**Background**

A washing machine maker needs an adjustable capillary thermostat. It senses the water in the tub from a distance and switches the heater directly, with no electronics. The user sets the wash temperature with a knob. The machine has its own main switch and its own overheating limiter.

**Goals**

- Switch a resistive heater of 16 A at 250 V AC, for at least 10,000 switchings.
- Follow the printed dial: 30 to 90 °C over 270 degrees, clockwise for hotter, with a firm stop at each end.
- Cut out within 5 K of the dial, with cabinet air anywhere from 5 to 65 °C.
- Switch the heater on again no more than 8 K below the cut-out.
- Turn with 0.02 to 0.2 N m, and stay as set while the machine spins.
- Survive water at 100 °C at any knob setting.

**Constraints**

- 300,000 a year. This is a cheap product, and cost weighs heavily.
- Panel: two M4 screws 28 mm apart, centred on the shaft.
- Knob: 6 mm shaft, 4.6 mm across a flat 10 mm long, ending 23 mm in front of the panel's rear face.
- Tub: a rubber grommet holds a round sensor with a 32 mm rim, one face in the water.
- Sensor to switch: at least 1.5 m. The tub swings on its springs.
- Room behind the panel, without the sensing line: 40 mm wide, 65 mm long with terminals, 30 mm deep.
- Wires: 6.3 x 0.8 mm push-on tabs to IEC 61210, pushed on with up to 80 N.
- Misuse: 1 N m against the stops, 100 N pull on the knob.
- IEC 60730 applies. Metal that can be touched is earthed through the panel.
- The maker has press, moulding, turning, tube, joining, plating and assembly shops, and buys from general suppliers of metal, plastics, rubber, springs, fasteners and electrical parts.

The designer's answer:

**What the dial and the heater ask**

The dial wants 60 K spread evenly over 270 degrees. The heater wants contacts that jump, since 16 A burns contacts that part slowly. Between them lies a sensing system that must move something by the same amount for each kelvin.

A vapour fill gives plenty of force, but its pressure climbs several times over between 30 and 90 °C, so the dial would crowd at one end. A liquid grows almost evenly, so I fill with silicone oil, which expands about 0.1 % per kelvin.

**Turning 60 K into 0.375 mm**

The sensor holds about 0.98 cm³, so it gives about 1 mm³ per kelvin. The capsule is two corrugated membranes 20 mm across. With a 6 mm centre its working area is π/3 × (9.9² + 9.9 × 3 + 3²), about 140 mm². After the sensor's own give, that leaves about 0.0063 mm per kelvin.

A liquid hardly compresses, so a spring that loads it harder would hardly shift the cut-out. The knob moves the whole capsule instead. An M8 x 0.5 thread gives 0.5 × 270/360 = 0.375 mm, which is 60 K. M8 x 1 would need twice the oil for the same dial. The thread is left-handed, so clockwise lifts the capsule and asks for more heat.

**Keeping the cabinet's air out of the reading**

Oil in the tube and capsule feels the cabinet. The copper capillary is 1 mm outside with a 0.3 mm bore. Over about 1.78 m it holds 0.13 cm³, and the capsule brings the total to 0.17 cm³. Each kelvin of air then shifts the cut-out by 0.17/0.98 = 0.17 K. A 0.5 mm bore would hold 0.35 cm³ in the tube alone and shift it by 0.4 K. Both figures are for the dial at 30 °C; at 90 °C the capsule holds 0.375 × 140 = 53 mm³ more, and the shift is 0.223/0.98 = 0.23 K. I calibrate for air of 35 °C, which still leaves 30 × 0.17 = 5.1 K with the dial at 30 °C and 30 × 0.23 = 6.9 K at 90 °C, and so misses the 5 K.

A compensating bimetal must take back the rest. The lever that works the switch could be pressed from 1.2 mm bimetal, which would take back 0.18 K per kelvin and leave at most 30 × 0.05 = 1.5 K. But bimetal also curves across its width, so the lever would have to bear on the middle of its fulcrum pin. There a 1.5 mm pin yields 0.0042 mm per newton, which is 0.0042 × (17/5.75)²/(0.0063 × 1.96) = 3 K per newton at the pusher, and the heater would come back on 8 K or more below the cut-out. Before release, a fulcrum that is stiff at its middle has to be worked out for the room under the capsule, and the bimetal tested in air of 5 and 65 °C with 16 A flowing, since the switch warms it too. The model has neither the bimetal nor that fulcrum.

The spare tube stays coiled in a PVC sleeve and is there to take up the tub's swing. How long the copper stands that bending has to be tested.

**Folding the depth with a lever**

With the switch in line below the capsule, the stack is 16 mm from panel to the capsule's lower edge, 12.3 mm of switch and a 1.6 mm floor. That is 29.9 mm before any pusher, against a limit of 30. So the switch lies beside the capsule, and a lever joins them. The depth becomes 25 mm and the length 57.2 mm.

The lever is 1.2 mm steel under a 1.5 mm fulcrum pin. The capsule presses 5.75 mm from the pin and the pusher stands 11.25 mm from it, so the motion doubles. Two return springs of about 11 N each keep lever, capsule, shaft and thread in contact, so thread play stays out of the reading.

**A snap within 0.07 mm**

A differential of 6 K is only 6 × 0.0063 × 1.96 = 0.07 mm at the pusher. A bought miniature switch that needs 0.2 mm between on and off would give 16 K. I therefore build the snap in.

A flat phosphor bronze spring, 0.2 mm thick, carries the current and the moving contact. A bowed tongue of 0.15 mm stainless spring steel pushes between that contact and a notch in the common terminal, with an estimated 18 N. This keeps the spring's two legs taut and presses the cold contacts together with about 0.8 N. About 3 N from the pusher turns the force round, and the contact jumps 0.35 mm onto the gap screw. That gap trims the differential.

The tongue's preload is only 0.2 mm, so 0.1 mm of rivet play would eat half of it. The spring's root hole is offset by 0.1 mm from the terminal's, and both holes then bear on opposite sides of the rivet.

**A hot tub with the knob turned down**

At the 30 °C setting, water at 100 °C pushes the capsule 70 × 0.0063 = 0.44 mm too far. A lever on a fixed pivot would force twice that into the snap spring. Here the springs only hold the lever up against its pin. By moments about the capsule it leaves the pin at no more than 22 × 4.5/17 = 5.8 N on the pusher, then sinks on its springs.

**Stops, knob and panel**

The front plate is 1 mm steel, with two raised M4 lugs and four legs clinched under ledges in the body. A finger at its rear edge stops a lugged washer on the shaft. At 1 N m the finger takes 1000/9 = 111 N, and the body's cheeks back it 1.7 mm away. The finger's forked end is crimped onto the bare capillary, which holds and earths tube and sensor.

A rubber ring between shaft and bush, squeezed by 0.25 mm of its 1.5 mm cord, gives the knob its drag.

**Materials and tooling for 300,000 a year**

- Body and switch block are compression moulded, in phenolic and in melamine. Melamine resists tracking better, so it carries the switch. The moulds need draft and few side pins.
- The pusher is injection moulded in flame-retardant PBT. It keeps the live spring 3.8 mm above the earthed lever when cold; the common terminal's arm is then 2.9 mm from the lever. Hot, the lever rises there by at most (0.44 + 0.19) × 1.96 = 1.2 mm, and the 1.7 mm left has to be checked against IEC 60730.
- Plate, lever and terminals run in press tools, each from one sheet thickness. Steel is zinc plated; the brass terminals are tinned.
- Snap spring and tongue are stamped from hard strip.
- Sensor shells and membranes are pressed from 304. The membrane foil is ordered hard-rolled, since its estimated 350 MPa would yield soft 304.
- Shaft, bush, stud and sensor boss are turned. Shaft and bush are in grades that can be staked.

**Bought parts**

Silver contact rivets for 16 A, brass rivets, set screws, the gap screw's insert, fulcrum pin, rubber ring, fill ball, plug, sleeve and shrink tube are standard sizes.

**Assembly order**

1. Braze boss and sensor back to the straight capillary and weld on the cup. Slide on sleeve and kink guard, then coil.
2. Braze on the capsule's stud, weld the membranes, fill under vacuum and weld in the ball.
3. Rivet contacts, tongue and spring, seat the tongue, then rivet the root. Join the common terminal to the block.
4. Stake the bush, screw in the shaft and stake on its washer. Put in the capsule and crimp the capillary.
5. Lay springs and lever in the body and push in the pin. Add contact terminal and block, rivet, and clinch on the head.
6. Calibrate in a stirred bath through the hole in the floor, then lacquer the screws.

**Check against the brief**

| Target | Verdict |
|---|---|
| 16 A, 250 V, 10,000 switchings | contacts rated for 16 A; life to be tested, and the heat in the snap spring, which carries 16/(4.4 × 0.2) = 18 A/mm² |
| 30 to 90 °C over 270 degrees, stops | 270 degrees between stops met; 60 K rests on the estimated 0.0063 mm per kelvin, so scale to be tested |
| Within 5 K, air 5 to 65 °C | missed: 30 × 0.17 = 5.1 K at both ends with the dial at 30 °C, 30 × 0.23 = 6.9 K at 90 °C, before calibration error |
| Back on within 8 K | about 6 K estimated, up to 7.7 K with tolerances; to be tested |
| 0.02 to 0.2 N m, holds in spin | about 0.1 N m estimated; to be tested |
| 100 °C at any setting | snap spring 500 MPa, tongue 1000 MPa estimated; to be tested |
| Panel, knob, sensor and tab sizes | met: 28, 6 and 4.6 with a 10 mm flat, shaft's end 48 − 25 = 23 at mid-dial, 32, 6.3 x 0.8 mm |
| 1.5 m reach | met: 1.7 m of sleeved tube |
| 40 x 65 x 30 mm | met: 36 x 57.2 x 25 mm |
| 80 N on a tab | 25 MPa shear where one 2 mm rivet takes it all; mouldings round it to be tested |
| 1 N m at the stops | finger 31 MPa; washer's knurl and stake, and the body's cheeks, to be tested |
| 100 N on the knob | lug roots 94 MPa; staked bush and the plate round it to be tested |
| IEC 60730, earthing | to be tested, with tracking on the phenolic body |
| Cheap, 300,000 a year | not costed; pieces, tools and assembly have to be priced before release |

Four weak spots remain:

- The contact force falls to zero at the trip, as the lever moves slowly. The life test must therefore heat the sensor as slowly as the tub does, at 16 A; if the contacts weld or burn, the snap spring and tongue must change.
- The tongue's preload must hold within 0.05 mm; with 0.1 mm less the snap is lost. Slow contacts burn at 16 A, so calibration must prove that each switch snaps before release, and scrap those that don't.
- The contact gap is small and serves only because the machine has its own main switch.
- If oil leaks out, the contacts stay shut, and only the machine's limiter protects the tub.

design.py (build123d, millimetres) builds the pieces and their assembly, and ends with product, the parts list, where each made piece names the folder of its shop programs. Its other words: bodies: what moves as one, the first standing still; joins: how the copies of a body hold; joints: a tree, each at 0 in the pose drawn; holds_by: the pair that keeps a setting, or hand, or load; flexible: thin and springy; stops: copies that meet at the end of a range; followers: pushed along until they touch; springs: their two ends; order: each copy with the way it comes from, and how far; show: about six seconds of the product at work; stands: false if it is held, hung or bolted down; mounted: what a wall, door or bench holds; set: formed after fitting; flexes: a piece that bends as the hinge; part_of: the larger machine; in_place: wound, tied or threaded where it sits; limbs: a latch, tab or flap that bends as part of its piece; yearly: how many are made in a year; spec: the ratings, loads, sizes and flows of such a product. Part 1 of 2:

FILE: design.py
"""Adjustable capillary thermostat for a washing machine: 30 to 90 C, 16 A at 250 V."""

from math import cos, degrees, hypot, radians, sin, tan

from build123d import *


DRAFT, PLAY, LOOSE, TIGHT = 1, 0.1, 0.3, 0.06
UP = (Align.CENTER, Align.CENTER, Align.MIN)

# Body; the shaft's axis is x = y = 0
BODY_W, FRONT, BACK, BODY_H, BODY_R = 36, -29.7, 14.5, 21, 1.5
SEAT_Z, STEP_Y = 13.5, -10.5  # the low front part carries the switch block
POST_X, POST_W, POST_L, POST_H = 14.7, 3.2, 2.4, 3
FLOOR, WALL, ROOM_W, ROOM_FRONT, SWITCH_BACK, BAY_Z = 1.6, 2, 23, -11, -12.3, 14.5
LEDGE_Z, LEDGE_X, UNDERCUT = 16.5, 15, 1.5
SHELF_W, SHELF_Y, WELL_D, KEYHOLE = 7.6, -22, 4.2, 3.5
CHEEK_W, CHEEK_Y, CHEEK_Z, GRIP_W, SLOT_X, SLOT_TOP, EAR_ROOM = 13, 10.7, 18, 1.7, 9, 7.8, 0.6
SEAM = 0.2  # the block clears the rim, so that its rivets clamp the terminals

# Switch block and its rivets
BLOCK_W, BLOCK_FRONT, BLOCK_BACK, BLOCK_H, FRONT_R, BACK_R, EDGE_R = 34.5, -29.6, -10.7, 5.5, 1.5, 3, 0.4
RIVET_X, MID_RIVET_X, RIVET_Y, RECESS_D, SHALLOW, DEEP = 12.5, -1.3, -25.3, 4.5, 1.5, 3.5
KEY_X, KEY_W, KEY_L, PAD_X, PAD_W, PAD_H = -7.4, 2, 1.2, 12, 7.2, 2.5
RIVET_D, RIVET_HEAD, LONG_GRIP = 2, 3.6, 6.8
GAP_BOSS, INSERT_D, INSERT_L, APRON_T, APRON_H = 0.5, 4.2, 3, 1.5, 5.3

# Front plate
PLATE_W, PLATE_FRONT, PLATE_T, PLATE_BEND = 33, -11.5, 1, 0.5
FIX_X, FIX_D, LUG_W, LUG_RISE = 14, 4, 7, 3  # two M4 panel screws, 28 apart
LUG_X = 9.2  # the bend stands clear of the collar
SLIT, SLIT_X, LEG_W, NOTCH_X, NOTCH_L = 1, 8, 2.5, 12.5, 3
FIX_COLLAR, TOE_X = 1.2, 13.8
BOSS_X, BOSS_Y, BOSS_D, BOSS_H = 8, 12, 3, 0.6
PLUG_X, PLUG_Y, PLUG_HEAD, PLUG_HEAD_H, COLLAR_D, COLLAR_H = 7, -6.8, 2.6, 0.3, 2.5, 0.9
PLUG_D, PLUG_L = 2, 2
STOP_W, STOP_Y, STOP_Z, FORK_Z, PRONG_W, PRONG_L, CRIMPED = 6, 9, 16, 14.2, 1.3, 1, 0.4  # the stop finger, whose forked end holds the capillary
PLATE_TOP = BODY_H + PLATE_T
LEG_Y = (LUG_W + LEG_W) / 2 + SLIT
POST_Y = -LEG_Y - (LEG_W + NOTCH_L) / 2

# Shaft, bush and stop
SHAFT_D, SHAFT_FLAT, FLAT_L, FLAT_TURN, SHAFT_TOP, TIP, TIP_L = 6, 4.6, 10, 15, 48, 0.8, 2  # for a standard 6 x 4.6 D-bore knob
LIP_Z, LIP_D, LIP_H, LIP_R, RING_D, CORD, RING_Z = 22.9, 9.4, 1.3, 0.7, 8.5, 1.5, 22.15
BUSH_RIM_D, BUSH_RIM_H, BUSH_BORE, BUSH_MOUTH, BUSH_LEAD = 13.2, 1.4, 11, 11.8, 0.8
THREAD_D, PITCH, SWEEP = 8, 0.5, 270  # M8 x 0.5, seven turns engaged, left-handed so that clockwise is hotter
SHAFT_ALLOWANCE, BUSH_ALLOWANCE = 0.06, 0.02  # on the pitch diameters (6g in 6H), which leaves 0.06 of play after plating
SHAFT_Z, THREAD_Z, RELIEF_Z, SEAL_Z, KNURL_D, RELIEF_D, SOCKET_D, SOCKET_L = 14, 16.2, 20.4, 21.4, 6.5, 7.2, 3.5, 4
SOCKET_LEAD, STAKE, THRUST_D, THRUST_H = 0.3, 0.3, 5.2, 0.3
BUSH_Z, BUSH_D, BUSH_STEP, BUSH_FLOOR, WASHER_D, WASHER_T, STOP_R = 16.8, 12.2, 20.9, 21.3, 15, 1.5, 10.3

# Capsule: 0.98 cm3 of silicone oil in the sensor, which gives a little itself, move 140 mm2 by 0.0063 mm a kelvin; 1.4 bar at 90 C.
# Tube and capsule hold 0.17 cm3 more, so each kelvin of cabinet air lowers the cut-out by 0.17 K; it is calibrated for air of 35 C
CAPSULE_Z, CAPSULE_D, SKIRT, FOIL, FOIL_LIFT, FOIL_BEND, FOIL_HOLE = 11, 20, 2, 0.1, 0.125, 0.7, 2
WAVES = [(0, 0), (3.6, 0), (4.7, -0.15), (6, 0), (7.3, -0.15), (8.6, 0)]  # radius and height
STUD_D, SPIGOT_L, PORT_Z, PORT_L, PORT_BORE, OIL_BORE, BALL_D, BALL_SEAT, BUTTON_T = 6, 3.2, 12.9, 1.9, 0.8, 1, 1.5, 0.5, 1.5
STUD_Z = CAPSULE_Z + FOIL_LIFT + FOIL / 2
BUTTON_Z = 2 * CAPSULE_Z - STUD_Z - BUTTON_T
SET_STROKE = PITCH * SWEEP / 360  # 30 to 90 C
COLD_STROKE, HOT_STROKE, BOIL_STROKE = -0.12, 0.38, 0.44  # the sensor at 10, 90 and 100 C; it is drawn at 30 C

# Lever, return springs and pusher
LEVER_Z, LEVER_T, WAY_W, NOSE_W, TAIL_Y, NOSE_Y = 5.6, 1.2, 9, 5.6, 3.8, -21.4
WING_X, WING_FRONT, WING_BACK, EAR_X, EAR_W = 8.5, -8.2, -1.5, 11, 2
PIVOT_D, PIVOT_L, SCREW_D, SCREW_L, SCREW_COLLAR = 1.5, 26, 2.5, 5, 1
SPRING_X, SPRING_Y, SPRING_D, SPRING_WIRE, SPRING_FREE, SPRING_PEG = 5, -4.5, 5.5, 0.6, 6.8, 4
PUSHER_W, PUSHER_L, PUSHER_T, HORN_X, HORN_D = 7, 8, 1.2, -0.5, 1.8
PIN_D, PIN_Y, PIN_HEAD, PIN_HEAD_H = 1.5, 2, 2.4, 0.5
LEVER_TOP, PIVOT_Y = LEVER_Z + LEVER_T, -LEG_Y  # the fulcrum pin goes in through the front legs' grooves
PIVOT_Z = LEVER_TOP + PIVOT_D / 2

# Terminals: 6.3 x 0.8 push-on tabs to IEC 61210
TAB_W, TAB_T, TAB_L, TAB_HOLE, TAB_CORNER, TAB_BEND, SHOULDER = 6.3, 0.8, 8, 1.65, 1.2, 0.65, 0.8
HOLE_AT, BEVEL_L, BEVEL = 4.5, 1, 10
COMMON_X, COMMON_TIP, CONTACT_X, CONTACT_TIP = -1.2, -41.2, 11.6, -38.8
BAR_LEFT, BAR_RIGHT, BAR_FRONT, BAR_BACK, FINGER_W, ANCHOR_W, ANCHOR_DROP = -15.5, 4.3, -28.3, -22.3, 4.6, 3.1, 3
FOOT_Y, FOOT_DROP, FOOT_SLOPE, CRANK_Y, CRANK_SLOPE = -21.3, 1.9, 60, -21.4, 80
WAIST_X, WAIST_FRONT, WAIST_BACK = 12, -22.8, -19.4  # the crank keeps clear of the snap spring

# Snap spring, tongue and contacts
BLADE_Y, BLADE_T, BLADE_W, ROOT_W, BLADE_TIP, ROOT_RIVET_D = -17, 0.2, 8, 5, 15.3, 1.5
WINDOW_LEFT, WINDOW_RIGHT, WINDOW_W = 0.8, 9.4, 3.6
TONGUE_T, TONGUE_W, TONGUE_TIP_W, TONGUE_X, TONGUE_BEND, BOW_UP, BOW_DOWN = 0.15, 7, 2.4, 10, 1.5, 22, 35
KNEE_FREE, CROWN_FREE = 4.5, 12  # degrees by which the free tongue is flatter, which makes it 0.2 longer
EDGE_X, EDGE_RISE, VEE = 3.9, 0.65, 1.4  # the tongue's seat, a notch of 120 degrees
CONTACT_D, CONTACT_H, CONTACT_HOLE, UPSET_D, MOVING_TAIL, FIXED_TAIL = 5, 1.2, 2.6, 3.75, 0.95, 0.7
GAP, GAP_SCREW_D, GAP_SCREW_L = 0.35, 3, 4  # the gap sets the differential of 6 K
ROOT_X, ROOT_RIVET_X = BAR_LEFT + FINGER_W, BAR_LEFT + FINGER_W / 2
ROOT_HOLE_X = ROOT_RIVET_X + PLAY  # the tongue draws the spring's hole and the foot's against opposite sides of the rivet
BLADE_Z = SEAT_Z - TAB_T - FOOT_DROP - BLADE_T
FIXED_Z = BLADE_Z - 2 * CONTACT_H
CRANK_DROP = SEAT_Z - PAD_H - FIXED_Z

# Sensor: radius and height of the middle of each shell
SENSOR_D, SHELL_T, SHELL_BEND, CUP_BEND = 32, 0.5, 0.6, 1.2
SENSOR = Location((-64, 11.5, 19), (23, 38, 0))
BACK_RINGS = [(0, 0.3), (4.6, 0.3), (7.2, -0.3), (9.2, -1.7), (10.3, -0.4), (11.3, -0.3), (12.5, 1.4), (14.2, SHELL_T / 2), (SENSOR_D / 2, SHELL_T / 2)]
CUP_RINGS = [(0, -3.1), (10.6, -3.1), (12.6, -SHELL_T / 2), (SENSOR_D / 2, -SHELL_T / 2)]
NIPPLE_D, NIPPLE_RIM, NIPPLE_CONE = 7, 0.5, 1.8
NIPPLE_NOSE, NIPPLE_H, NIPPLE_SPIGOT, NIPPLE_SUNK = 2.4, 5, 3, 1
NIPPLE_Z = BACK_RINGS[0][1] + SHELL_T / 2
GUARD_WALL = 0.25
GUARD = [(2.5, 2.8), (5, 2.8), (6, 4.8), (9, 5), (10, 4.5), (11, 5.3), (14, 5.3), (15, 4.6), (16, 5.6), (18, 5), (19, 6), (25, 6), (32, 6.6)]  # along the tube, across

# Capillary: nine close turns, then four that fan out over the body, each by the corners of its four bends
SLEEVE_D, LEAD_R, FAN_R = 2, 8, 19
TUBE_D, TUBE_WALL, SLEEVE_START, SLEEVE_END, TAIL_R = 1, 0.35, 12, 11, 5  # the stud's end stays bare for brazing
LOOP_X, LOOP_FRONT, PORT_TURN = 10.3, -9.3, 30  # the free loop between crimp and stud
LOOP = [(0, 4.2), (-LOOP_X, 1), (-LOOP_X, LOOP_FRONT), (LOOP_X, LOOP_FRONT), (LOOP_X, LOOP_X * tan(radians(PORT_TURN)))]
PORT_WAY = Vector(1, 0).rotate(Axis.Z, PORT_TURN)
COIL, COIL_R, COIL_PITCH, TURNS, RUN_IN, RUN_OUT = Location((-44, 8.5, 37), (169, 71, -37)), 18.5, 2.9, 9, 5, 23
SENSOR_LEAD = [(SENSOR * Pos(0, 0, 16)).position, (-40.5, 5, 54.5)]
FAN = [
    (-43, 7.5, 6.5), (-22, -22.5, 28.5), (-4.5, 7.5, 49.5), (-18, 35.5, 21),
    (-41, 2, 6), (-15.5, -22.5, 30), (1, 11, 45), (-18.5, 34, 18),
    (-37, 0.5, 6), (-13.5, -23, 29), (13, 5.5, 38.5), (-11, 32.5, 20),
    (-32.5, 2.5, 4), (-13.5, -23.5, 28), (19, 0, 28.5), (-3.5, 33.5, 30),
]
BODY_LEAD = [(-25.5, 17.5, 12.5), (-19, 28, 1.5), (0, 21, PORT_Z)]


def pad(x, y, width, length, z0, z1, radius=0, taper=DRAFT):
    """A drafted block that has its size at z0 and narrows toward z1, or widens if the taper is negative."""
    if taper < 0:
        grow = 2 * abs(z1 - z0) * tan(radians(-taper))
        return pad(x, y, width + grow, length + grow, z1, z0, radius, -taper)
    with BuildPart() as block:
        with BuildSketch(Plane((x, y, z0), x_dir=(1, 0, 0), z_dir=(0, 0, z1 - z0))) as plan:
            Rectangle(width, length)
            if radius:
                fillet(plan.vertices(), radius)
        extrude(amount=abs(z1 - z0), taper=taper)
    return block.part


def pin(x, y, diameter, z0, z1, taper=0):
    """A round pin or bore that has its size at z0."""
    with BuildPart() as rod:
        with BuildSketch(Plane((x, y, z0), z_dir=(0, 0, z1 - z0))):
            Circle(diameter / 2)
        extrude(amount=abs(z1 - z0), taper=taper)
    return rod.part


def turned(*points):
    """The solid of revolution of an outline in radius and height."""
    with BuildPart() as piece:
        with BuildSketch(Plane.XZ):
            Polygon(*points, align=None)
        revolve(axis=Axis.Z)
    return piece.part


def sheet_section(points, thickness, radius):
    """The section of bent sheet whose middle runs through the points."""
    with BuildSketch() as section:
        with BuildLine():
            FilletPolyline(*points, radius=radius + thickness / 2)
        trace(line_width=thickness)
    return section.sketch


def strip(plane, points, thickness, radius, width):
    with BuildPart() as piece:
        with BuildSketch(plane):
            add(sheet_section(points, thickness, radius))
        extrude(amount=width / 2, both=True)
    return piece.part


def shell(points, thickness, radius, hole=0):
    with BuildPart() as piece:
        with BuildSketch(Plane.XZ):
            add(sheet_section(points, thickness, radius))
        revolve(axis=Axis.Z)
        if hole:
            Hole(hole / 2)
    return piece.part


def body_outside():
    return pad(0, (FRONT + BACK) / 2, BODY_W, BACK - FRONT, BODY_H, 0, BODY_R)


def body_step():
    return pad(0, STEP_Y - 50, 100, 100, SEAT_Z - SEAM, BODY_H, taper=-DRAFT)


def leg_grooves(side):
    """Each leg of the plate lies in a groove, which deepens under a ledge."""
    return [pad(side * (x + 3), y, 6, LEG_W + room, z0, z1, taper=-DRAFT) for y in (-LEG_Y, LEG_Y)
            for x, room, z0, z1 in ((LEDGE_X, LOOSE, BODY_H, LEDGE_Z), (LEDGE_X - UNDERCUT, 3 * LOOSE, LEDGE_Z, 0))]


def pivot_hole(side, end=BODY_W / 2):
    return Plane.YZ * pin(PIVOT_Y, PIVOT_Z, PIVOT_D + PLAY / 2, side * EAR_X, side * end)


def make_body():
    with BuildPart() as body:
        add(body_outside())
        add(body_step(), mode=Mode.SUBTRACT)
        # capsule room, switch room and the lever's way between them
        add(pad(0, (ROOM_FRONT + BACK - WALL) / 2, ROOM_W, BACK - WALL - ROOM_FRONT, BODY_H, FLOOR, 1), mode=Mode.SUBTRACT)
        add(pad(0, (FRONT + WALL + SWITCH_BACK) / 2, BODY_W - 2 * WALL, SWITCH_BACK - FRONT - WALL, SEAT_Z, FLOOR, 1), mode=Mode.SUBTRACT)
        add(pad(0, ROOM_FRONT, WAY_W, 3 * WALL, SEAT_Z, LEVER_Z - 1), mode=Mode.SUBTRACT)
        for side, top in ((-1, SEAT_Z - TAB_T), (1, SEAT_Z - PAD_H - TAB_T)):
            # shelves under the terminals, with wells for the long rivets
            add(pad(side * RIVET_X, SHELF_Y - 3.3, SHELF_W, 6.6, top, FLOOR, taper=-DRAFT))
            add(well(side), mode=Mode.SUBTRACT)
            add(pin(side * RIVET_X, RIVET_Y, RIVET_D + LOOSE, 0, top), mode=Mode.SUBTRACT)
            # slots for the lever's ears, the fulcrum pin's hole, and the spring's peg
            add(pad(side * (SLOT_X + 1.5), PIVOT_Y - 1, 3, 9, SLOT_TOP, FLOOR, taper=-DRAFT))
            add(pad(side * (EAR_X + PLAY - 1.5), PIVOT_Y, 3, EAR_W + 2 * PLAY, LEVER_Z - EAR_ROOM, SLOT_TOP, taper=-DRAFT), mode=Mode.SUBTRACT)
            add(pivot_hole(side), mode=Mode.SUBTRACT)
            add(pin(side * SPRING_X, SPRING_Y, SPRING_PEG, FLOOR, FLOOR + 1.2, 5 * DRAFT))
            # post, bay for the panel screw, and grooves with ledges for the plate's legs
            add(pad(side * POST_X, POST_Y, POST_W, POST_L, BODY_H, BODY_H + POST_H, 0.5, 3 * DRAFT))
            add(pad(side * (FIX_X - 1), 0, FIX_D + 2.6, FIX_D + 0.6, BODY_H, BAY_Z, 1), mode=Mode.SUBTRACT)
            add(leg_grooves(side), mode=Mode.SUBTRACT)
        # notches for the common terminal, its tab, the block's key and its pad
        add(pad((BAR_LEFT + BAR_RIGHT) / 2, BAR_FRONT + 1, BAR_RIGHT - BAR_LEFT + LOOSE, 2 + 2 * PLAY, SEAT_Z - TAB_T, SEAT_Z, taper=0), mode=Mode.SUBTRACT)
        for x, width, depth in ((COMMON_X - SHOULDER / 2, TAB_W + SHOULDER, TAB_T), (KEY_X, KEY_W, PAD_H), (PAD_X, PAD_W, PAD_H + TAB_T)):
            add(pad(x, FRONT, width + LOOSE, 3 * WALL, SEAT_Z - depth, SEAT_Z, taper=-DRAFT if depth > TAB_T else 0), mode=Mode.SUBTRACT)
        # cheeks back up the plate's stop finger, and the slot under it pinches the sleeve
        add(pad(0, CHEEK_Y + WALL / 2, CHEEK_W, WALL, CHEEK_Z, FLOOR, taper=-DRAFT))
        for width, bottom in ((STOP_W + 2 * PLAY, STOP_Z - MID - PLAY), (GRIP_W, PORT_Z - 1.5)):
            add(pad(0, BACK - WALL, width, 3 * WALL, bottom, BODY_H, taper=-DRAFT), mode=Mode.SUBTRACT)
        add(pin(0, 0, KEYHOLE, 0, FLOOR), mode=Mode.SUBTRACT)  # for the key of the calibration screw
    return body.part


def rivet_z(side):
    """The height of a long rivet's head."""
    return SEAT_Z + BLOCK_H - (DEEP if side > 0 else SHALLOW) - LONG_GRIP


def well(side):
    return pin(side * RIVET_X, RIVET_Y, WELL_D, 0, rivet_z(side), DRAFT * 0.7)


INSERT = Pos(RIVET_X, BLADE_Y, -GAP_BOSS)


def make_insert(bore=GAP_SCREW_D):
    """A knurled brass nut with a waist, moulded into the switch block."""
    r, length = INSERT_D / 2, INSERT_L
    return turned((bore / 2, 0), (r, 0), (r, length / 3), (r - 0.2, length / 2), (r, 2 * length / 3), (r, length), (bore / 2, length))


def make_switch_block():
    with BuildPart() as block:
        with BuildSketch() as plan:
            with Locations((0, (BLOCK_FRONT + BLOCK_BACK) / 2)):
                Rectangle(BLOCK_W, BLOCK_BACK - BLOCK_FRONT)
            fillet(plan.vertices().group_by(Axis.Y)[0], FRONT_R)
            fillet(plan.vertices().group_by(Axis.Y)[-1], BACK_R)
        extrude(amount=BLOCK_H, taper=DRAFT)
        fillet(block.edges().group_by(Axis.Z)[-1], EDGE_R)
        add(pad(KEY_X, BLOCK_FRONT + KEY_L / 2, KEY_W, KEY_L, 0, 2 * PLAY - PAD_H))
        add(pad(PAD_X, (BLOCK_FRONT + BAR_BACK) / 2, PAD_W, BAR_BACK - BLOCK_FRONT, 0, -PAD_H))
        # the apron shuts the lever's way between the live parts and the capsule
        add(pad(0, SWITCH_BACK + APRON_T / 2, WAY_W - LOOSE, APRON_T, 0, -APRON_H))
        for x, depth in ((-RIVET_X, SHALLOW), (MID_RIVET_X, SHALLOW), (RIVET_X, DEEP)):
            add(pin(x, RIVET_Y, RECESS_D, BLOCK_H, BLOCK_H - depth, 2 * DRAFT), mode=Mode.SUBTRACT)
            add(pin(x, RIVET_Y, RIVET_D + PLAY, -PAD_H, BLOCK_H), mode=Mode.SUBTRACT)
        # the gap screw stands over the moving contact
        add(pin(RIVET_X, BLADE_Y, INSERT_D + WALL, 0, -GAP_BOSS))
        add(pin(RIVET_X, BLADE_Y, RECESS_D, BLOCK_H, INSERT_L - GAP_BOSS, 2 * DRAFT), mode=Mode.SUBTRACT)
        add(INSERT * make_insert(0), mode=Mode.SUBTRACT)
    return block.part


MID = PLATE_T / 2
LEG_X, TOE_Z = PLATE_W / 2 - MID, LEDGE_Z - BODY_H - MID
LUG_PATH = [(SLIT_X, MID), (LUG_X, MID), (LUG_X, MID + LUG_RISE), (FIX_X, MID + LUG_RISE)]
LEG_PATH = [(NOTCH_X, MID), (LEG_X, MID), (LEG_X, TOE_Z), (TOE_X, TOE_Z)]
STOP_PATH = [(BACK - 1, MID), (BACK + 1, MID), (BACK + 1, STOP_Z - BODY_H), (STOP_Y, STOP_Z - BODY_H), (STOP_Y, PORT_Z - PRONG_L - BODY_H)]

def make_front_plate(leg=LEG_PATH, mouth=CRIMPED):
    """The finger at its rear edge stops the shaft, and its prongs are crimped onto the bare capillary, which holds and earths it."""
    lug_top = PLATE_T + LUG_RISE
    with BuildPart() as plate:
        with BuildSketch() as plan:
            with Locations((PLATE_W / 4, (PLATE_FRONT + BACK) / 2)):
                Rectangle(PLATE_W / 2, BACK - PLATE_FRONT)
            fillet(plan.vertices().group_by(Axis.X)[-1], MID)
            for x, y, length in ((SLIT_X, 0, LUG_W + 2 * SLIT), (NOTCH_X, POST_Y, NOTCH_L), (FIX_X, 0, 2 * (LEG_Y + SLIT) + LEG_W)):
                with Locations((x, y)):
                    Rectangle(PLATE_W, length, align=(Align.MIN, Align.CENTER), mode=Mode.SUBTRACT)
        extrude(amount=PLATE_T)
        # a raised lug with a tapped collar, and two legs that are clinched under the body's ledges
        add(strip(Plane.XZ, LUG_PATH, PLATE_T, PLATE_BEND, LUG_W))
        add(pin(FIX_X, 0, LUG_W, LUG_RISE, lug_top))
        add(pin(FIX_X, 0, FIX_D + PLATE_T, LUG_RISE, LUG_RISE - FIX_COLLAR))
        add(pin(FIX_X, 0, FIX_D, 0, lug_top), mode=Mode.SUBTRACT)
        for y in (-LEG_Y, LEG_Y):
            add(strip(Plane.XZ.offset(y), leg, PLATE_T, PLATE_BEND, LEG_W))
        add(pin(BOSS_X, BOSS_Y, BOSS_D, PLATE_T, PLATE_T + BOSS_H))
        add(pin(BOSS_X, BOSS_Y, BOSS_D, 0, BOSS_H), mode=Mode.SUBTRACT)
        mirror(about=Plane.YZ)
        add(pin(-PLUG_X, PLUG_Y, COLLAR_D + PLATE_T, PLATE_T, PLATE_T + COLLAR_H))
        for x, y, diameter in ((0, 0, BUSH_D), (-PLUG_X, PLUG_Y, COLLAR_D), (PLUG_X, PLUG_Y, PLUG_D)):
            add(pin(x, y, diameter, 0, lug_top), mode=Mode.SUBTRACT)
        add(strip(Plane.YZ, STOP_PATH, PLATE_T, PLATE_BEND, STOP_W))
        with BuildSketch(Plane((0, STOP_Y, PORT_Z - BODY_H), x_dir=(1, 0, 0), z_dir=(0, -1, 0))):
            eye = max(mouth, TUBE_D) / 2
            Polygon((mouth / 2 + PRONG_W, -PRONG_L), (STOP_W / 2, -PRONG_L), (STOP_W / 2, FORK_Z - PORT_Z), (eye + PRONG_W, 0), align=None)
            mirror(about=Plane.YZ)
            Polygon((-mouth / 2, -PRONG_L), (mouth / 2, -PRONG_L), (mouth / 2, 0), (-mouth / 2, 0), align=None)
            Circle(eye)
        extrude(amount=PLATE_T, both=True, mode=Mode.SUBTRACT)
    return plate.part


def make_bush(staked=True):
    """Its knurled body is pressed into the plate and ring-staked under it; the friction ring lies in its bore."""
    body, rim, bore, recess, thread = (BUSH_D + TIGHT) / 2, BUSH_RIM_D / 2, BUSH_BORE / 2, (RING_D + LOOSE) / 2, THREAD_D / 2
    low, step, floor, bead = BUSH_Z - PLATE_TOP, BUSH_STEP - PLATE_TOP, BUSH_FLOOR - PLATE_TOP, -PLATE_T - 0.4
    stake = [(body, bead - 0.8), (body - STAKE, bead), (body + STAKE, bead), (body + STAKE, -PLATE_T), (body, -PLATE_T)] if staked else []
    return turned((thread, low), (body - 0.4, low), (body, low + 1), *stake, (body, 0), (rim, 0), (rim, BUSH_RIM_H - 0.3), (rim - 0.3, BUSH_RIM_H),
                  (BUSH_MOUTH / 2, BUSH_RIM_H), (bore, BUSH_RIM_H - BUSH_LEAD), (bore, floor), (recess, floor), (recess, step), (thread, step))


def make_shaft(staked=True):
    """The stop washer is pressed onto its knurled end, which is then ring-staked over it; the thrust nose stands clear of the stake."""
    knurl, thread, seal, r, socket = (KNURL_D + TIGHT) / 2, THREAD_D / 2, RING_D / 2, SHAFT_D / 2, SOCKET_D / 2
    step, under = SHAFT_Z + THRUST_H, THREAD_Z - WASHER_T
    end = [(knurl - 2 * STAKE, step), (knurl - STAKE, step + STAKE), (knurl, step), (knurl + STAKE, step + 0.2), (knurl + STAKE, under), (knurl, under)]
    outline = [(0, SHAFT_Z + SOCKET_L + 0.3 * SOCKET_D), (socket, SHAFT_Z + SOCKET_L), (socket, SHAFT_Z + SOCKET_LEAD), (socket + SOCKET_LEAD, SHAFT_Z),
               (THRUST_D / 2, SHAFT_Z), (THRUST_D / 2, step), *(end if staked else [(knurl - 0.2, step), (knurl, step + 0.2)]),
               (knurl, THREAD_Z), (thread - 0.3, THREAD_Z), (thread, THREAD_Z + 0.3), (thread, RELIEF_Z), (RELIEF_D / 2, RELIEF_Z), (RELIEF_D / 2, SEAL_Z), (seal, SEAL_Z), (seal, LIP_Z),
               (LIP_D / 2, LIP_Z), (LIP_D / 2, LIP_Z + LIP_H), (r, LIP_Z + LIP_H), (r, SHAFT_TOP - TIP_L), (r - TIP, SHAFT_TOP), (0, SHAFT_TOP)]
    with BuildPart() as shaft:
        add(turned(*[(x, z - SHAFT_Z) for x, z in outline]))
        fillet(shaft.edges().filter_by(GeomType.CIRCLE).group_by(SortBy.RADIUS)[-1].sort_by(Axis.Z)[-1], LIP_R)
        with Locations((SHAFT_FLAT, 0, SHAFT_TOP - SHAFT_Z - FLAT_L)):
            Box(SHAFT_D, SHAFT_D, FLAT_L, align=UP, mode=Mode.SUBTRACT)
    return shaft.part


def make_stop_washer():
    """Its lug leaves the shaft a turn of SWEEP, and meets the stop finger's edges face to face."""
    half = radians(360 - SWEEP) / 2
    apex = STOP_W / 2 / sin(half)
    with BuildPart() as washer:
        with BuildSketch() as plan:
            Polygon((apex, 0), *[(apex + STOP_R * cos(half), side * STOP_R * sin(half)) for side in (-1, 1)], align=None)
            Circle(STOP_R, mode=Mode.INTERSECT)
            Circle(WASHER_D / 2)
            fillet(plan.vertices().filter_by(lambda v: abs(hypot(v.X, v.Y) - STOP_R) < PLAY), 0.2)
            fillet(plan.vertices().filter_by(lambda v: abs(hypot(v.X, v.Y) - WASHER_D / 2) < PLAY), 1)
            Circle(KNURL_D / 2, mode=Mode.SUBTRACT)
        extrude(amount=WASHER_T)
    return washer.part


def membrane_rings(side):
    """The membranes are nested cups, welded at the edge of their skirts: the waves and the corner flex with 350 MPa, the weld sees 70."""
    skirt = CAPSULE_D / 2 - FOIL + side * FOIL / 2
    return [(r, z + side * FOIL_LIFT) for r, z in WAVES] + [(skirt, side * FOIL_LIFT), (skirt, -SKIRT)]


def make_upper_membrane():
    return shell(membrane_rings(1), FOIL, FOIL_BEND, FOIL_HOLE)


def make_lower_membrane():
    return shell(membrane_rings(-1), FOIL, FOIL_BEND)


def make_capsule_stud():
    """The capillary butts on the step in its port. The oil is filled through its spigot, which the ball then closes."""
    shoulder, spigot = SHAFT_Z - STUD_Z, (SOCKET_D - PLAY) / 2
    top = shoulder + SPIGOT_L
    with BuildPart() as stud:
        add(turned((OIL_BORE / 2, 0), (STUD_D / 2, 0), (STUD_D / 2, shoulder), (spigot, shoulder), (spigot, top - 0.3), (spigot - 0.3, top),
                   (OIL_BORE / 2 + BALL_SEAT, top), (OIL_BORE / 2, top - BALL_SEAT)))
        with Locations(Plane((0, -STUD_D / 2, PORT_Z - STUD_Z), z_dir=(0, -1, 0))):
            CounterBoreHole(PORT_BORE / 2, (TUBE_D + PLAY) / 2, PORT_L, STUD_D / 2)
    return stud.part


def make_ball():
    with BuildPart() as ball:
        Sphere(BALL_D / 2)
    return ball.part


def make_button():
    return pin(0, 0, STUD_D, 0, BUTTON_T)


LEVER_SIDE = [(NOSE_W / 2, TAIL_Y), (WING_X, WING_BACK), (WING_X, PIVOT_Y + EAR_W / 2), (EAR_X, PIVOT_Y + EAR_W / 2), (EAR_X, PIVOT_Y - EAR_W / 2),
              (WING_X, PIVOT_Y - EAR_W / 2), (WING_X, WING_FRONT), (NOSE_W / 2, ROOM_FRONT + 1), (NOSE_W / 2, NOSE_Y)]


def make_lever():
    """The springs hold it up against the fulcrum pin and the capsule, and its nose rises twice as far as the button falls.
    At 4.9 N on the pusher it leaves the pin and sinks on the springs, so that a knob turned down on a hot tub can't overbend the snap spring."""
    with BuildPart() as lever:
        with BuildSketch() as plan:
            Polygon(*[(-x, y) for x, y in LEVER_SIDE], *LEVER_SIDE[::-1], align=None)
            fillet(plan.vertices(), LEVER_T / 2)
            with Locations((0, BLADE_Y - PIN_Y), (0, BLADE_Y + PIN_Y)):
                Circle((PIN_D + PLAY) / 2, mode=Mode.SUBTRACT)
        extrude(amount=LEVER_T)
        add(pin(0, 0, SCREW_D + LEVER_T, LEVER_T, LEVER_T + SCREW_COLLAR))
        add(pin(0, 0, SCREW_D, 0, LEVER_T + SCREW_COLLAR), mode=Mode.SUBTRACT)
        # half-sheared pegs centre the springs
        for x in (-SPRING_X, SPRING_X):
            add(pin(x, SPRING_Y, SPRING_PEG, 0, -BOSS_H))
            add(pin(x, SPRING_Y, SPRING_PEG, LEVER_T, LEVER_T - BOSS_H), mode=Mode.SUBTRACT)
    return lever.part


def make_fulcrum_pin():
    return pin(0, 0, PIVOT_D, 0, PIVOT_L)


def make_pusher(staked=True):
    """Its one round horn lifts the snap spring on its centre line, and keeps 6 mm of creepage between it and the lever."""
    head, height = (PIN_HEAD, PIN_HEAD_H) if staked else (PIN_D, PIN_HEAD_H * (PIN_HEAD / PIN_D) ** 2)
    with BuildPart() as pusher:
        add(pad(0, 0, PUSHER_W, PUSHER_L, 0, PUSHER_T, 0.5))
        add(pin(HORN_X, 0, HORN_D, PUSHER_T, BLADE_Z - LEVER_TOP, DRAFT))
        fillet(pusher.edges().group_by(Axis.Z)[-1], 0.7)
        fillet(pusher.faces().filter_by_position(Axis.Z, PUSHER_T, PUSHER_T)[0].inner_wires()[0].edges(), 0.4)
        for y in (-PIN_Y, PIN_Y):
            add(pin(0, y, PIN_D, 0, -LEVER_T))
            add(pin(0, y, head, -LEVER_T, -LEVER_T - height))
    return pusher.part


def make_return_spring():
    """The two press with 11 N each, and keep lever, capsule, shaft and thread in touch."""
    with BuildPart() as spring:
        Cylinder(SPRING_D / 2, LEVER_Z - FLOOR, align=UP)
        Hole(SPRING_D / 2 - SPRING_WIRE)
    return spring.part


def crank(y, drop, slope, end):
    """The middle line of a terminal's finger that steps down."""
    return [(BAR_BACK - 1, -TAB_T / 2), (y, -TAB_T / 2), (y + drop / tan(radians(slope)), -TAB_T / 2 - drop), (end, -TAB_T / 2 - drop)]


FOOT_PATH = crank(FOOT_Y, FOOT_DROP, FOOT_SLOPE, BLADE_Y + ROOT_W / 2)
CRANK_PATH = crank(CRANK_Y, CRANK_DROP, CRANK_SLOPE, BLADE_Y + BLADE_W / 2)
SEAT_EDGE_Z = BLADE_Z + BLADE_T / 2 + EDGE_RISE - SEAT_Z
ANCHOR_PATH = [(BAR_BACK - 1, -TAB_T / 2), (BLADE_Y, -TAB_T / 2), (BLADE_Y, -TAB_T - ANCHOR_DROP)]


BEVEL_H = BEVEL_L * tan(radians(BEVEL))


def tab(x, tip):
    """A tab with its detent hole, and a bevel on both faces that leads the receptacle on."""
    with BuildPart() as blade:
        with BuildSketch() as plan:
            with Locations((x, tip + TAB_L / 2)):
                Rectangle(TAB_W, TAB_L)
            fillet(plan.vertices().group_by(Axis.Y)[0], TAB_CORNER)
            with Locations((x, tip + HOLE_AT)):
                Circle(TAB_HOLE / 2, mode=Mode.SUBTRACT)
        extrude(amount=-TAB_T)
        with BuildSketch(Plane.YZ.offset(x)):
            Polygon((tip, 0), (tip, -BEVEL_H), (tip + BEVEL_L, 0), align=None)
            Polygon((tip, -TAB_T), (tip + BEVEL_L, -TAB_T), (tip, BEVEL_H - TAB_T), align=None)
        extrude(amount=TAB_W, both=True, mode=Mode.SUBTRACT)
    return blade.part


def make_common_terminal():
    """Its foot carries the snap spring, and the notch in its anchor seats the tongue."""
    left, right, neck = COMMON_X - TAB_W / 2 - SHOULDER, COMMON_X + TAB_W / 2, COMMON_TIP + TAB_L
    with BuildPart() as terminal:
        with BuildSketch():
            Polygon((left, neck), (right, neck), (right, BAR_FRONT), (BAR_RIGHT, BAR_FRONT), (BAR_RIGHT, BAR_BACK), (BAR_LEFT, BAR_BACK), (BAR_LEFT, BAR_FRONT), (left, BAR_FRONT), align=None)
            with Locations((-RIVET_X, RIVET_Y), (MID_RIVET_X, RIVET_Y)):
                Circle((RIVET_D + PLAY) / 2, mode=Mode.SUBTRACT)
        extrude(amount=-TAB_T)
        add(tab(COMMON_X, COMMON_TIP))
        add(strip(Plane.YZ.offset(ROOT_RIVET_X), FOOT_PATH, TAB_T, TAB_BEND, FINGER_W))
        add(pin(ROOT_RIVET_X, BLADE_Y, ROOT_RIVET_D + PLAY, 0, -FOOT_DROP - TAB_T), mode=Mode.SUBTRACT)
        add(strip(Plane.YZ.offset(BAR_RIGHT - ANCHOR_W / 2), ANCHOR_PATH, TAB_T, TAB_BEND, ANCHOR_W))
        with BuildSketch(Plane.XZ.offset(-BLADE_Y)):
            Polygon((EDGE_X, SEAT_EDGE_Z), (BAR_RIGHT, SEAT_EDGE_Z - VEE / 2), (BAR_RIGHT, SEAT_EDGE_Z + VEE / 2), align=None)
        extrude(amount=TAB_T, both=True, mode=Mode.SUBTRACT)
    return terminal.part


def make_contact_terminal():
    with BuildPart() as terminal:
        add(tab(CONTACT_X, CONTACT_TIP))
        path = [(CONTACT_TIP + TAB_L, -TAB_T / 2), *CRANK_PATH[1:]]
        add(strip(Plane.YZ.offset(CONTACT_X + SHOULDER / 2), path, TAB_T, TAB_BEND, TAB_W + SHOULDER))
        for y, diameter in ((RIVET_Y, RIVET_D + PLAY), (BLADE_Y, CONTACT_HOLE)):
            add(pin(RIVET_X, y, diameter, 0, -CRANK_DROP - TAB_T), mode=Mode.SUBTRACT)
        add(pad(WAIST_X / 2, (WAIST_FRONT + WAIST_BACK) / 2, WAIST_X, WAIST_BACK - WAIST_FRONT, 0, -CRANK_DROP - TAB_T, taper=0), mode=Mode.SUBTRACT)
    return terminal.part


BLADE_SIDE = [(BAR_LEFT, ROOT_W / 2), (HORN_X - 3.5, ROOT_W / 2), (HORN_X - 1, BLADE_W / 2), (TONGUE_X + 0.2, BLADE_W / 2), (TONGUE_X + 1.7, ROOT_W / 2), (BLADE_TIP, ROOT_W / 2)]
TONGUE_SIDE = [(EDGE_X, TONGUE_TIP_W / 2), (EDGE_X + 0.6, TONGUE_TIP_W / 2), (EDGE_X + 1.2, TONGUE_W / 2), (TONGUE_X + 0.7, TONGUE_W / 2), *BLADE_SIDE[-2:]]
RISE, FALL = tan(radians(BOW_UP)), tan(radians(BOW_DOWN))
END_X, END_Z = EDGE_X + TONGUE_T / 2 * sin(radians(BOW_DOWN)), EDGE_RISE - BLADE_T / 2 - TONGUE_T / 2 * cos(radians(BOW_DOWN))
BOW_RUN = ((TONGUE_X - END_X) * FALL + END_Z - TONGUE_T / 2) / (RISE + FALL)
TONGUE_PATH = [(BLADE_TIP, TONGUE_T / 2), (TONGUE_X, TONGUE_T / 2), (TONGUE_X - BOW_RUN, TONGUE_T / 2 + BOW_RUN * RISE), (END_X, END_Z)]


def make_snap_spring():
    """It carries the current, and the tongue keeps it taut. Cold, 0.8 N shut the contacts, and 0.6 to 1 N with the fixed contact 0.2 off, so nothing is bent to suit.
    At 3 N on the horn they snap open, and 6 K lower they snap shut. It sees 500 MPa at most."""
    with BuildPart() as blade:
        with BuildSketch() as plan:
            Polygon(*[(x, -y) for x, y in BLADE_SIDE], *BLADE_SIDE[::-1], align=None)
            fillet(plan.vertices(), 0.5)
            with Locations(((WINDOW_LEFT + WINDOW_RIGHT) / 2, 0)):
                RectangleRounded(WINDOW_RIGHT - WINDOW_LEFT, WINDOW_W, 0.5, mode=Mode.SUBTRACT)
        extrude(amount=BLADE_T)
        for x, diameter in ((ROOT_HOLE_X, ROOT_RIVET_D + PLAY), (RIVET_X, CONTACT_HOLE)):
            add(pin(x, 0, diameter, 0, BLADE_T), mode=Mode.SUBTRACT)
    return blade.part


def make_tongue():
    """A bowed steel strut under the moving contact's rivet, which pushes with 18 N and sees 1000 MPa.
    Its end comes down at a slant, so that one corner rocks in the root of the notch as a knife edge, clear of both flanks."""
    with BuildPart() as tongue:
        add(strip(Plane.XZ, TONGUE_PATH, TONGUE_T, TONGUE_BEND, TONGUE_W))
        with BuildSketch():
            Polygon(*[(x, -y) for x, y in TONGUE_SIDE], *TONGUE_SIDE[::-1], align=None)
            with Locations((RIVET_X, 0)):
                Circle(CONTACT_HOLE / 2, mode=Mode.SUBTRACT)
        extrude(amount=TONGUE_W, mode=Mode.INTERSECT)
    return tongue.part


def make_contact(grip, tail):
    """A silver-faced rivet, as set; face and shank are one piece."""
    with BuildPart() as contact:
        Cylinder(CONTACT_D / 2, CONTACT_H, align=UP)
        with Locations((0, 0, CONTACT_H - 2 * CONTACT_D)):
            Sphere(2 * CONTACT_D, mode=Mode.INTERSECT)
        add(pin(0, 0, CONTACT_HOLE, 0, -grip))
        add(pin(0, 0, UPSET_D, -grip, -grip - tail))
    return contact.part


def make_rivet(grip, diameter=RIVET_D):
    """A semi-tubular rivet, as set: head down, rolled end up."""
    r = diameter / 2
    head = RIVET_HEAD / RIVET_D * r
    with BuildPart() as rivet:
        with BuildSketch(Plane.XZ):
            with BuildLine():
                Polyline((0, grip + 0.2 * r), (0, -0.6 * r), (r, -0.6 * r), (head, -0.2 * r), (head, 0), (r, 0), (r, grip), (head, grip))
                RadiusArc((head, grip), (0.7 * r, grip), -0.56 * r)
                RadiusArc((0.7 * r, grip), (0, grip + 0.2 * r), -1.3 * r)
            make_face()
        revolve(axis=Axis.Z)
    return rivet.part


def make_set_screw(diameter, length):
    with BuildPart() as screw:
        Cylinder(diameter / 2, length, align=(Align.CENTER, Align.CENTER, Align.MAX))
        chamfer(screw.edges().group_by(Axis.Z)[0], 0.12 * diameter)
        with BuildSketch():
            RegularPolygon(diameter / 4, 6, major_radius=False)
        extrude(amount=-0.39 * length, mode=Mode.SUBTRACT)
    return screw.part


def make_plug():
    """It shuts the hole that locates the plate on the staking jig; its ribs are left out."""
    return turned((0, -PLUG_L), (PLUG_D / 2 - 0.2, -PLUG_L), (PLUG_D / 2 + 0.02, -PLATE_T - 0.3), (PLUG_D / 2 + 0.02, 0), (PLUG_HEAD / 2, 0), (PLUG_HEAD / 2 - 0.1, PLUG_HEAD_H), (0, PLUG_HEAD_H))


def make_friction_ring():
    with BuildPart() as ring:
        Torus((RING_D + CORD) / 2, CORD / 2)
    return ring.part


def make_sensor_back():
    return shell(BACK_RINGS, SHELL_T, SHELL_BEND, NIPPLE_SPIGOT + PLAY)


def make_sensor_cup():
    return shell(CUP_RINGS, SHELL_T, CUP_BEND)


def make_sensor_boss():
    bore, spigot, nose = (TUBE_D + PLAY) / 2, NIPPLE_SPIGOT / 2, NIPPLE_NOSE / 2
    return turned((bore, -NIPPLE_SUNK), (spigot, -NIPPLE_SUNK), (spigot, 0), (NIPPLE_D / 2, 0), (NIPPLE_D / 2, NIPPLE_RIM), (nose, NIPPLE_CONE), (nose, NIPPLE_H), (bore, NIPPLE_H))

def route(start, *tail):
    """The capillary's middle line, from a height over the sensor to its corners and end in the body."""
    height = TURNS * COIL_PITCH
    coil = COIL * Helix(COIL_PITCH, height, COIL_R, lefthand=True)
    run_in, run_out = (COIL * Pos(COIL_R, RUN_IN, 0)).position, (COIL * Pos(COIL_R, -RUN_OUT, height)).position
    lead = FilletPolyline((SENSOR * Pos(0, 0, start)).position, *SENSOR_LEAD, run_in, coil @ 0, radius=LEAD_R)
    corners = [*BODY_LEAD, *[(x, y, PORT_Z) for x, y in tail]]
    fan = FilletPolyline(coil @ 1, run_out, *FAN, *corners, radius=[FAN_R] * (len(FAN) + 1) + [TAIL_R] * (len(corners) - 1))
    return Wire([*lead.edges(), *coil.edges(), *fan.edges()])


def tube_route():
    """Past the crimp, 57 mm of bare tube loop round the stud, and bend with 25 MPa as the capsule follows the shaft."""
    end = PORT_WAY * (STUD_D / 2 - PORT_L)
    return route(NIPPLE_Z - NIPPLE_SUNK, *LOOP, (end.X, end.Y))


def hose(path, outside, bore):
    with BuildPart() as tube:
        with BuildSketch(Plane(path @ 0, z_dir=path % 0)):
            Circle(outside / 2)
            Circle(bore / 2, mode=Mode.SUBTRACT)
        sweep(path=path)
    return tube.part


def make_capillary():
    return hose(tube_route(), TUBE_D, TUBE_D - 2 * TUBE_WALL)


def make_sleeve():
    return hose(route(SLEEVE_START, (0, SLEEVE_END)), SLEEVE_D, TUBE_D + PLAY)


def make_kink_guard():
    """Shrink tube, shrunk onto the boss, creased at the bend and open at its far end; its wall is even."""
    path = route(0, (0, SLEEVE_END))
    across = (path % 0).cross(path % (GUARD[-1][0] / path.length))
    with BuildPart() as guard:
        for wall, mode in ((0, Mode.ADD), (GUARD_WALL, Mode.SUBTRACT)):
            for along, diameter in GUARD:
                with BuildSketch(Plane(path @ (along / path.length), across, path % (along / path.length))):
                    Circle(diameter / 2 - wall)
            loft(ruled=True, mode=mode)
    return guard.part


if __name__ == "__main__":
    short_grip = BLOCK_H - SHALLOW + TAB_T
    long_rivet, return_spring = make_rivet(LONG_GRIP), make_return_spring()
    gap_z = BLADE_Z + BLADE_T + TONGUE_T + MOVING_TAIL + GAP
    ball_z = SHAFT_Z + SPIGOT_L - BALL_SEAT - OIL_BORE / 2 + BALL_D / 2 * 2**0.5
    assembly = Compound(children=[
        Location() * make_body(),  # Body-1
        Pos(0, 0, SEAT_Z) * make_switch_block(),  # Switch block-1
        Pos(0, 0, SEAT_Z) * INSERT * make_insert(),  # Insert-1
        Pos(0, 0, BODY_H) * make_front_plate(),  # Front plate-1
        Pos(PLUG_X, PLUG_Y, PLATE_TOP) * make_plug(),  # Plug-1
        Pos(0, 0, PLATE_TOP) * make_bush(),  # Bush-1
        Pos(0, 0, RING_Z) * make_friction_ring(),  # Friction ring-1
        Location((0, 0, SHAFT_Z), (0, 0, FLAT_TURN)) * make_shaft(),  # Shaft-1
        Location((0, 0, THREAD_Z - WASHER_T), (0, 0, -90)) * make_stop_washer(),  # Stop washer-1
        Location((0, 0, STUD_Z), (0, 0, 90 + PORT_TURN)) * make_capsule_stud(),  # Capsule stud-1
        Pos(0, 0, ball_z) * make_ball(),  # Fill ball-1
        Pos(0, 0, CAPSULE_Z) * make_upper_membrane(),  # Upper membrane-1
        Pos(0, 0, CAPSULE_Z) * make_lower_membrane(),  # Lower membrane-1
        Pos(0, 0, BUTTON_Z) * make_button(),  # Button-1
        Pos(0, 0, LEVER_Z) * make_lever(),  # Lever-1
        Location((-PIVOT_L / 2, PIVOT_Y, PIVOT_Z), (0, 90, 0)) * make_fulcrum_pin(),  # Fulcrum pin-1
        Location((0, 0, BUTTON_Z - SCREW_L), (180, 0, 0)) * make_set_screw(SCREW_D, SCREW_L),  # Calibration screw-1
        Pos(0, BLADE_Y, LEVER_TOP) * make_pusher(),  # Pusher-1
        *[Pos(x, SPRING_Y, FLOOR) * return_spring for x in (-SPRING_X, SPRING_X)],  # Return spring
        Pos(0, 0, SEAT_Z) * make_common_terminal(),  # Common terminal-1
        Pos(0, 0, SEAT_Z - PAD_H) * make_contact_terminal(),  # Contact terminal-1
        Pos(0, BLADE_Y, BLADE_Z) * make_snap_spring(),  # Snap spring-1
        Pos(0, BLADE_Y, BLADE_Z + BLADE_T) * make_tongue(),  # Tongue-1
        Pos((ROOT_RIVET_X + ROOT_HOLE_X) / 2, BLADE_Y, BLADE_Z) * make_rivet(BLADE_T + TAB_T, ROOT_RIVET_D),  # Root rivet-1
        Location((RIVET_X, BLADE_Y, BLADE_Z), (180, 0, 0)) * make_contact(BLADE_T + TONGUE_T, MOVING_TAIL),  # Moving contact-1
        Pos(RIVET_X, BLADE_Y, FIXED_Z) * make_contact(TAB_T, FIXED_TAIL),  # Fixed contact-1
        Pos(RIVET_X, BLADE_Y, gap_z + GAP_SCREW_L) * make_set_screw(GAP_SCREW_D, GAP_SCREW_L),  # Gap screw-1
        Pos(MID_RIVET_X, RIVET_Y, SEAT_Z - TAB_T) * make_rivet(short_grip),  # Short rivet-1
        *[Pos(side * RIVET_X, RIVET_Y, rivet_z(side)) * long_rivet for side in (-1, 1)],  # Long rivet
        SENSOR * make_sensor_cup(),  # Sensor cup-1
        SENSOR * make_sensor_back(),  # Sensor back-1
        SENSOR * Pos(0, 0, NIPPLE_Z) * make_sensor_boss(),  # Sensor boss-1
        Location() * make_capillary(),  # Capillary-1
        Location() * make_sleeve(),  # Sleeve-1
        Location() * make_kink_guard(),  # Kink guard-1
    ])

ABOVE, BELOW, SENSOR_DOWN = [0, 0, 1], [0, 0, -1], list(-Plane(SENSOR).z_dir)
OPEN = degrees(GAP / (RIVET_X - ROOT_X))
COLD, HOT, BOIL = (degrees(stroke / (CAPSULE_D / 2)) for stroke in (COLD_STROKE, HOT_STROKE, BOIL_STROKE))
ROCK = [degrees(stroke / -PIVOT_Y) for stroke in (COLD_STROKE - SET_STROKE / 2, BOIL_STROKE + SET_STROKE / 2)]


def thread(male, d, pitch, x, y, z0, z1):
    return {"male": male, "d": d, "pitch": pitch, "from": [x, y, z0], "to": [x, y, z1]}


def put(name, way=None, travel=10):
    return {"put": [name], "from": way, "travel": travel} if way else {"put": [name]}


product = {
    "name": "Capillary thermostat for a washing machine",
    "yearly": 300000,
    "pieces": {
        "Body": {"folder": "body", "material": "bakelite", "finish": "#b98480 plastic"},
        "Switch block": {"folder": "switch_block", "material": "melamine", "finish": "#e8e6d2 plastic"},
        "Front plate": {"folder": "front_plate", "material": "steel DC01", "finish": "zinc steel", "set": True},
        "Bush": {"folder": "bush", "material": "cold-heading steel C10C", "finish": "zinc steel", "set": True,
                 "threads": [thread(False, THREAD_D, PITCH, 0, 0, BUSH_Z - PLATE_TOP, BUSH_STEP - PLATE_TOP)]},
        "Shaft": {"folder": "shaft", "material": "brass C260", "finish": "brass", "set": True,
                  "threads": [thread(True, THREAD_D, PITCH, 0, 0, THREAD_Z - SHAFT_Z, RELIEF_Z - SHAFT_Z)]},
        "Stop washer": {"folder": "stop_washer", "material": "steel DC01", "finish": "zinc steel"},
        "Capsule stud": {"folder": "capsule_stud", "material": "stainless steel 304", "finish": "stainless steel"},
        "Upper membrane": {"folder": "upper_membrane", "material": "stainless steel 304", "finish": "stainless steel", "flexible": True},  # both of hard-rolled foil
        "Lower membrane": {"folder": "lower_membrane", "material": "stainless steel 304", "finish": "stainless steel", "flexible": True},
        "Button": {"folder": "button", "material": "stainless steel 304", "finish": "stainless steel"},
        "Lever": {"folder": "lever", "material": "steel DC01", "finish": "zinc steel"},
        "Pusher": {"folder": "pusher", "material": "PBT-GF30 V0", "finish": "white plastic", "set": True},
        "Return spring": {"folder": "return_spring", "material": "stainless steel 304", "finish": "stainless steel"},
        "Common terminal": {"folder": "common_terminal", "material": "brass C260", "finish": "tin"},
        "Contact terminal": {"folder": "contact_terminal", "material": "brass C260", "finish": "tin"},
        "Snap spring": {"folder": "snap_spring", "material": "phosphor bronze", "finish": "tin", "flexible": True},  # spring temper
        "Tongue": {"folder": "tongue", "material": "stainless spring steel 301", "finish": "stainless steel", "flexible": True},
        "Sensor cup": {"folder": "sensor_cup", "material": "stainless steel 304", "finish": "stainless steel"},
        "Sensor back": {"folder": "sensor_back", "material": "stainless steel 304", "finish": "stainless steel"},
        "Sensor boss": {"folder": "sensor_boss", "material": "brass C360", "finish": "brass"},
        "Capillary": {"folder": "capillary", "material": "copper", "finish": "copper", "flexible": True},
        "Sleeve": {"bought": "PVC sleeving 1.1 x 0.45 for 105 C, 1.7 m long", "material": "PVC", "finish": "#b2c81e plastic", "grams": 5, "flexible": True},
        "Kink guard": {"bought": "shrink tube 6 / 2, 30 long", "material": "LDPE", "finish": "#35b56a plastic", "grams": 0.12, "flexible": True},
        "Friction ring": {"bought": "ORING 8.5x1.5", "material": "rubber FKM", "finish": "#0f3d1c rubber"},
        "Fill ball": {"bought": "BALL 1.5", "material": "stainless steel 304", "finish": "stainless steel"},
        "Plug": {"bought": "ribbed blanking plug for a 2 mm hole, nylon", "material": "PA6", "finish": "#e8e6d2 plastic", "grams": 0.01},
        "Fulcrum pin": {"bought": "ISO2338 1.5x26"},
        "Calibration screw": {"bought": "ISO4026 M2.5x5"},
        "Insert": {"bought": "knurled mould-in insert M3, 4.2 x 3, brass", "material": "brass C360", "finish": "brass", "grams": 0.17,
                   "threads": [thread(False, GAP_SCREW_D, PITCH, 0, 0, 0, INSERT_L)]},
        "Gap screw": {"bought": "ISO4026 M3x4", "material": "brass", "finish": "brass"},
        "Moving contact": {"bought": "silver contact rivet 5 x 1.2, shank 2.5 x 2.5, 16 A", "material": "copper", "finish": "silver", "grams": 0.3, "set": True},
        "Fixed contact": {"bought": "silver contact rivet 5 x 1.2, shank 2.5 x 2.5, 16 A", "material": "copper", "finish": "silver", "grams": 0.3, "set": True},
        "Root rivet": {"bought": "semi-tubular rivet 1.5 x 2, oval head, brass", "material": "brass C260", "finish": "brass", "grams": 0.05, "set": True},
        "Short rivet": {"bought": "semi-tubular rivet 2 x 6, oval head, brass", "material": "brass C260", "finish": "brass", "grams": 0.18, "set": True},
        "Long rivet": {"bought": "semi-tubular rivet 2 x 8, oval head, brass", "material": "brass C260", "finish": "brass", "grams": 0.23, "set": True},
    },
    "bodies": {
        "frame": ["Body-1"],
        "shaft": ["Shaft-1", "Stop washer-1"],
        "capsule": ["Capsule stud-1", "Fill ball-1", "Upper membrane-1", "Lower membrane-1"],
        "button": ["Button-1"],
        "lever": ["Lever-1", "Calibration screw-1", "Pusher-1"],
    },
    "joins": [
        ["Front plate-1", "Body-1", "stake"],  # its four legs are bent under the ledges
        ["Bush-1", "Front plate-1", "stake"], ["Shaft-1", "Stop washer-1", "stake"], ["Pusher-1", "Lever-1", "stake"],
        ["Short rivet-1", "Switch block-1", "stake"], ["Long rivet-1", "Switch block-1", "stake"], ["Long rivet-2", "Switch block-1", "stake"],
        ["Switch block-1", "Insert-1", "overmould"], ["Moving contact-1", "Snap spring-1", "stake"], ["Fixed contact-1", "Contact terminal-1", "stake"],
        ["Moving contact-1", "Tongue-1", "stake"], ["Root rivet-1", "Common terminal-1", "stake"], ["Capillary-1", "Front plate-1", "crimp"],
        ["Fill ball-1", "Capsule stud-1", "weld"],  # resistance welded
        # laser welds
        ["Capsule stud-1", "Upper membrane-1", "weld"], ["Button-1", "Lower membrane-1", "weld"], ["Upper membrane-1", "Lower membrane-1", "weld"], ["Sensor back-1", "Sensor cup-1", "weld"],
        # silver brazed
        ["Sensor boss-1", "Sensor back-1", "solder"], ["Capillary-1", "Sensor boss-1", "solder"], ["Capillary-1", "Capsule stud-1", "solder"],
        ["Kink guard-1", "Sensor boss-1", "press"],  # shrunk on
        ["Plug-1", "Front plate-1", "press"],
        # locking lacquer
        ["Calibration screw-1", "Lever-1", "glue"], ["Gap screw-1", "Insert-1", "glue"], ["Fulcrum pin-1", "Body-1", "glue"],
    ],
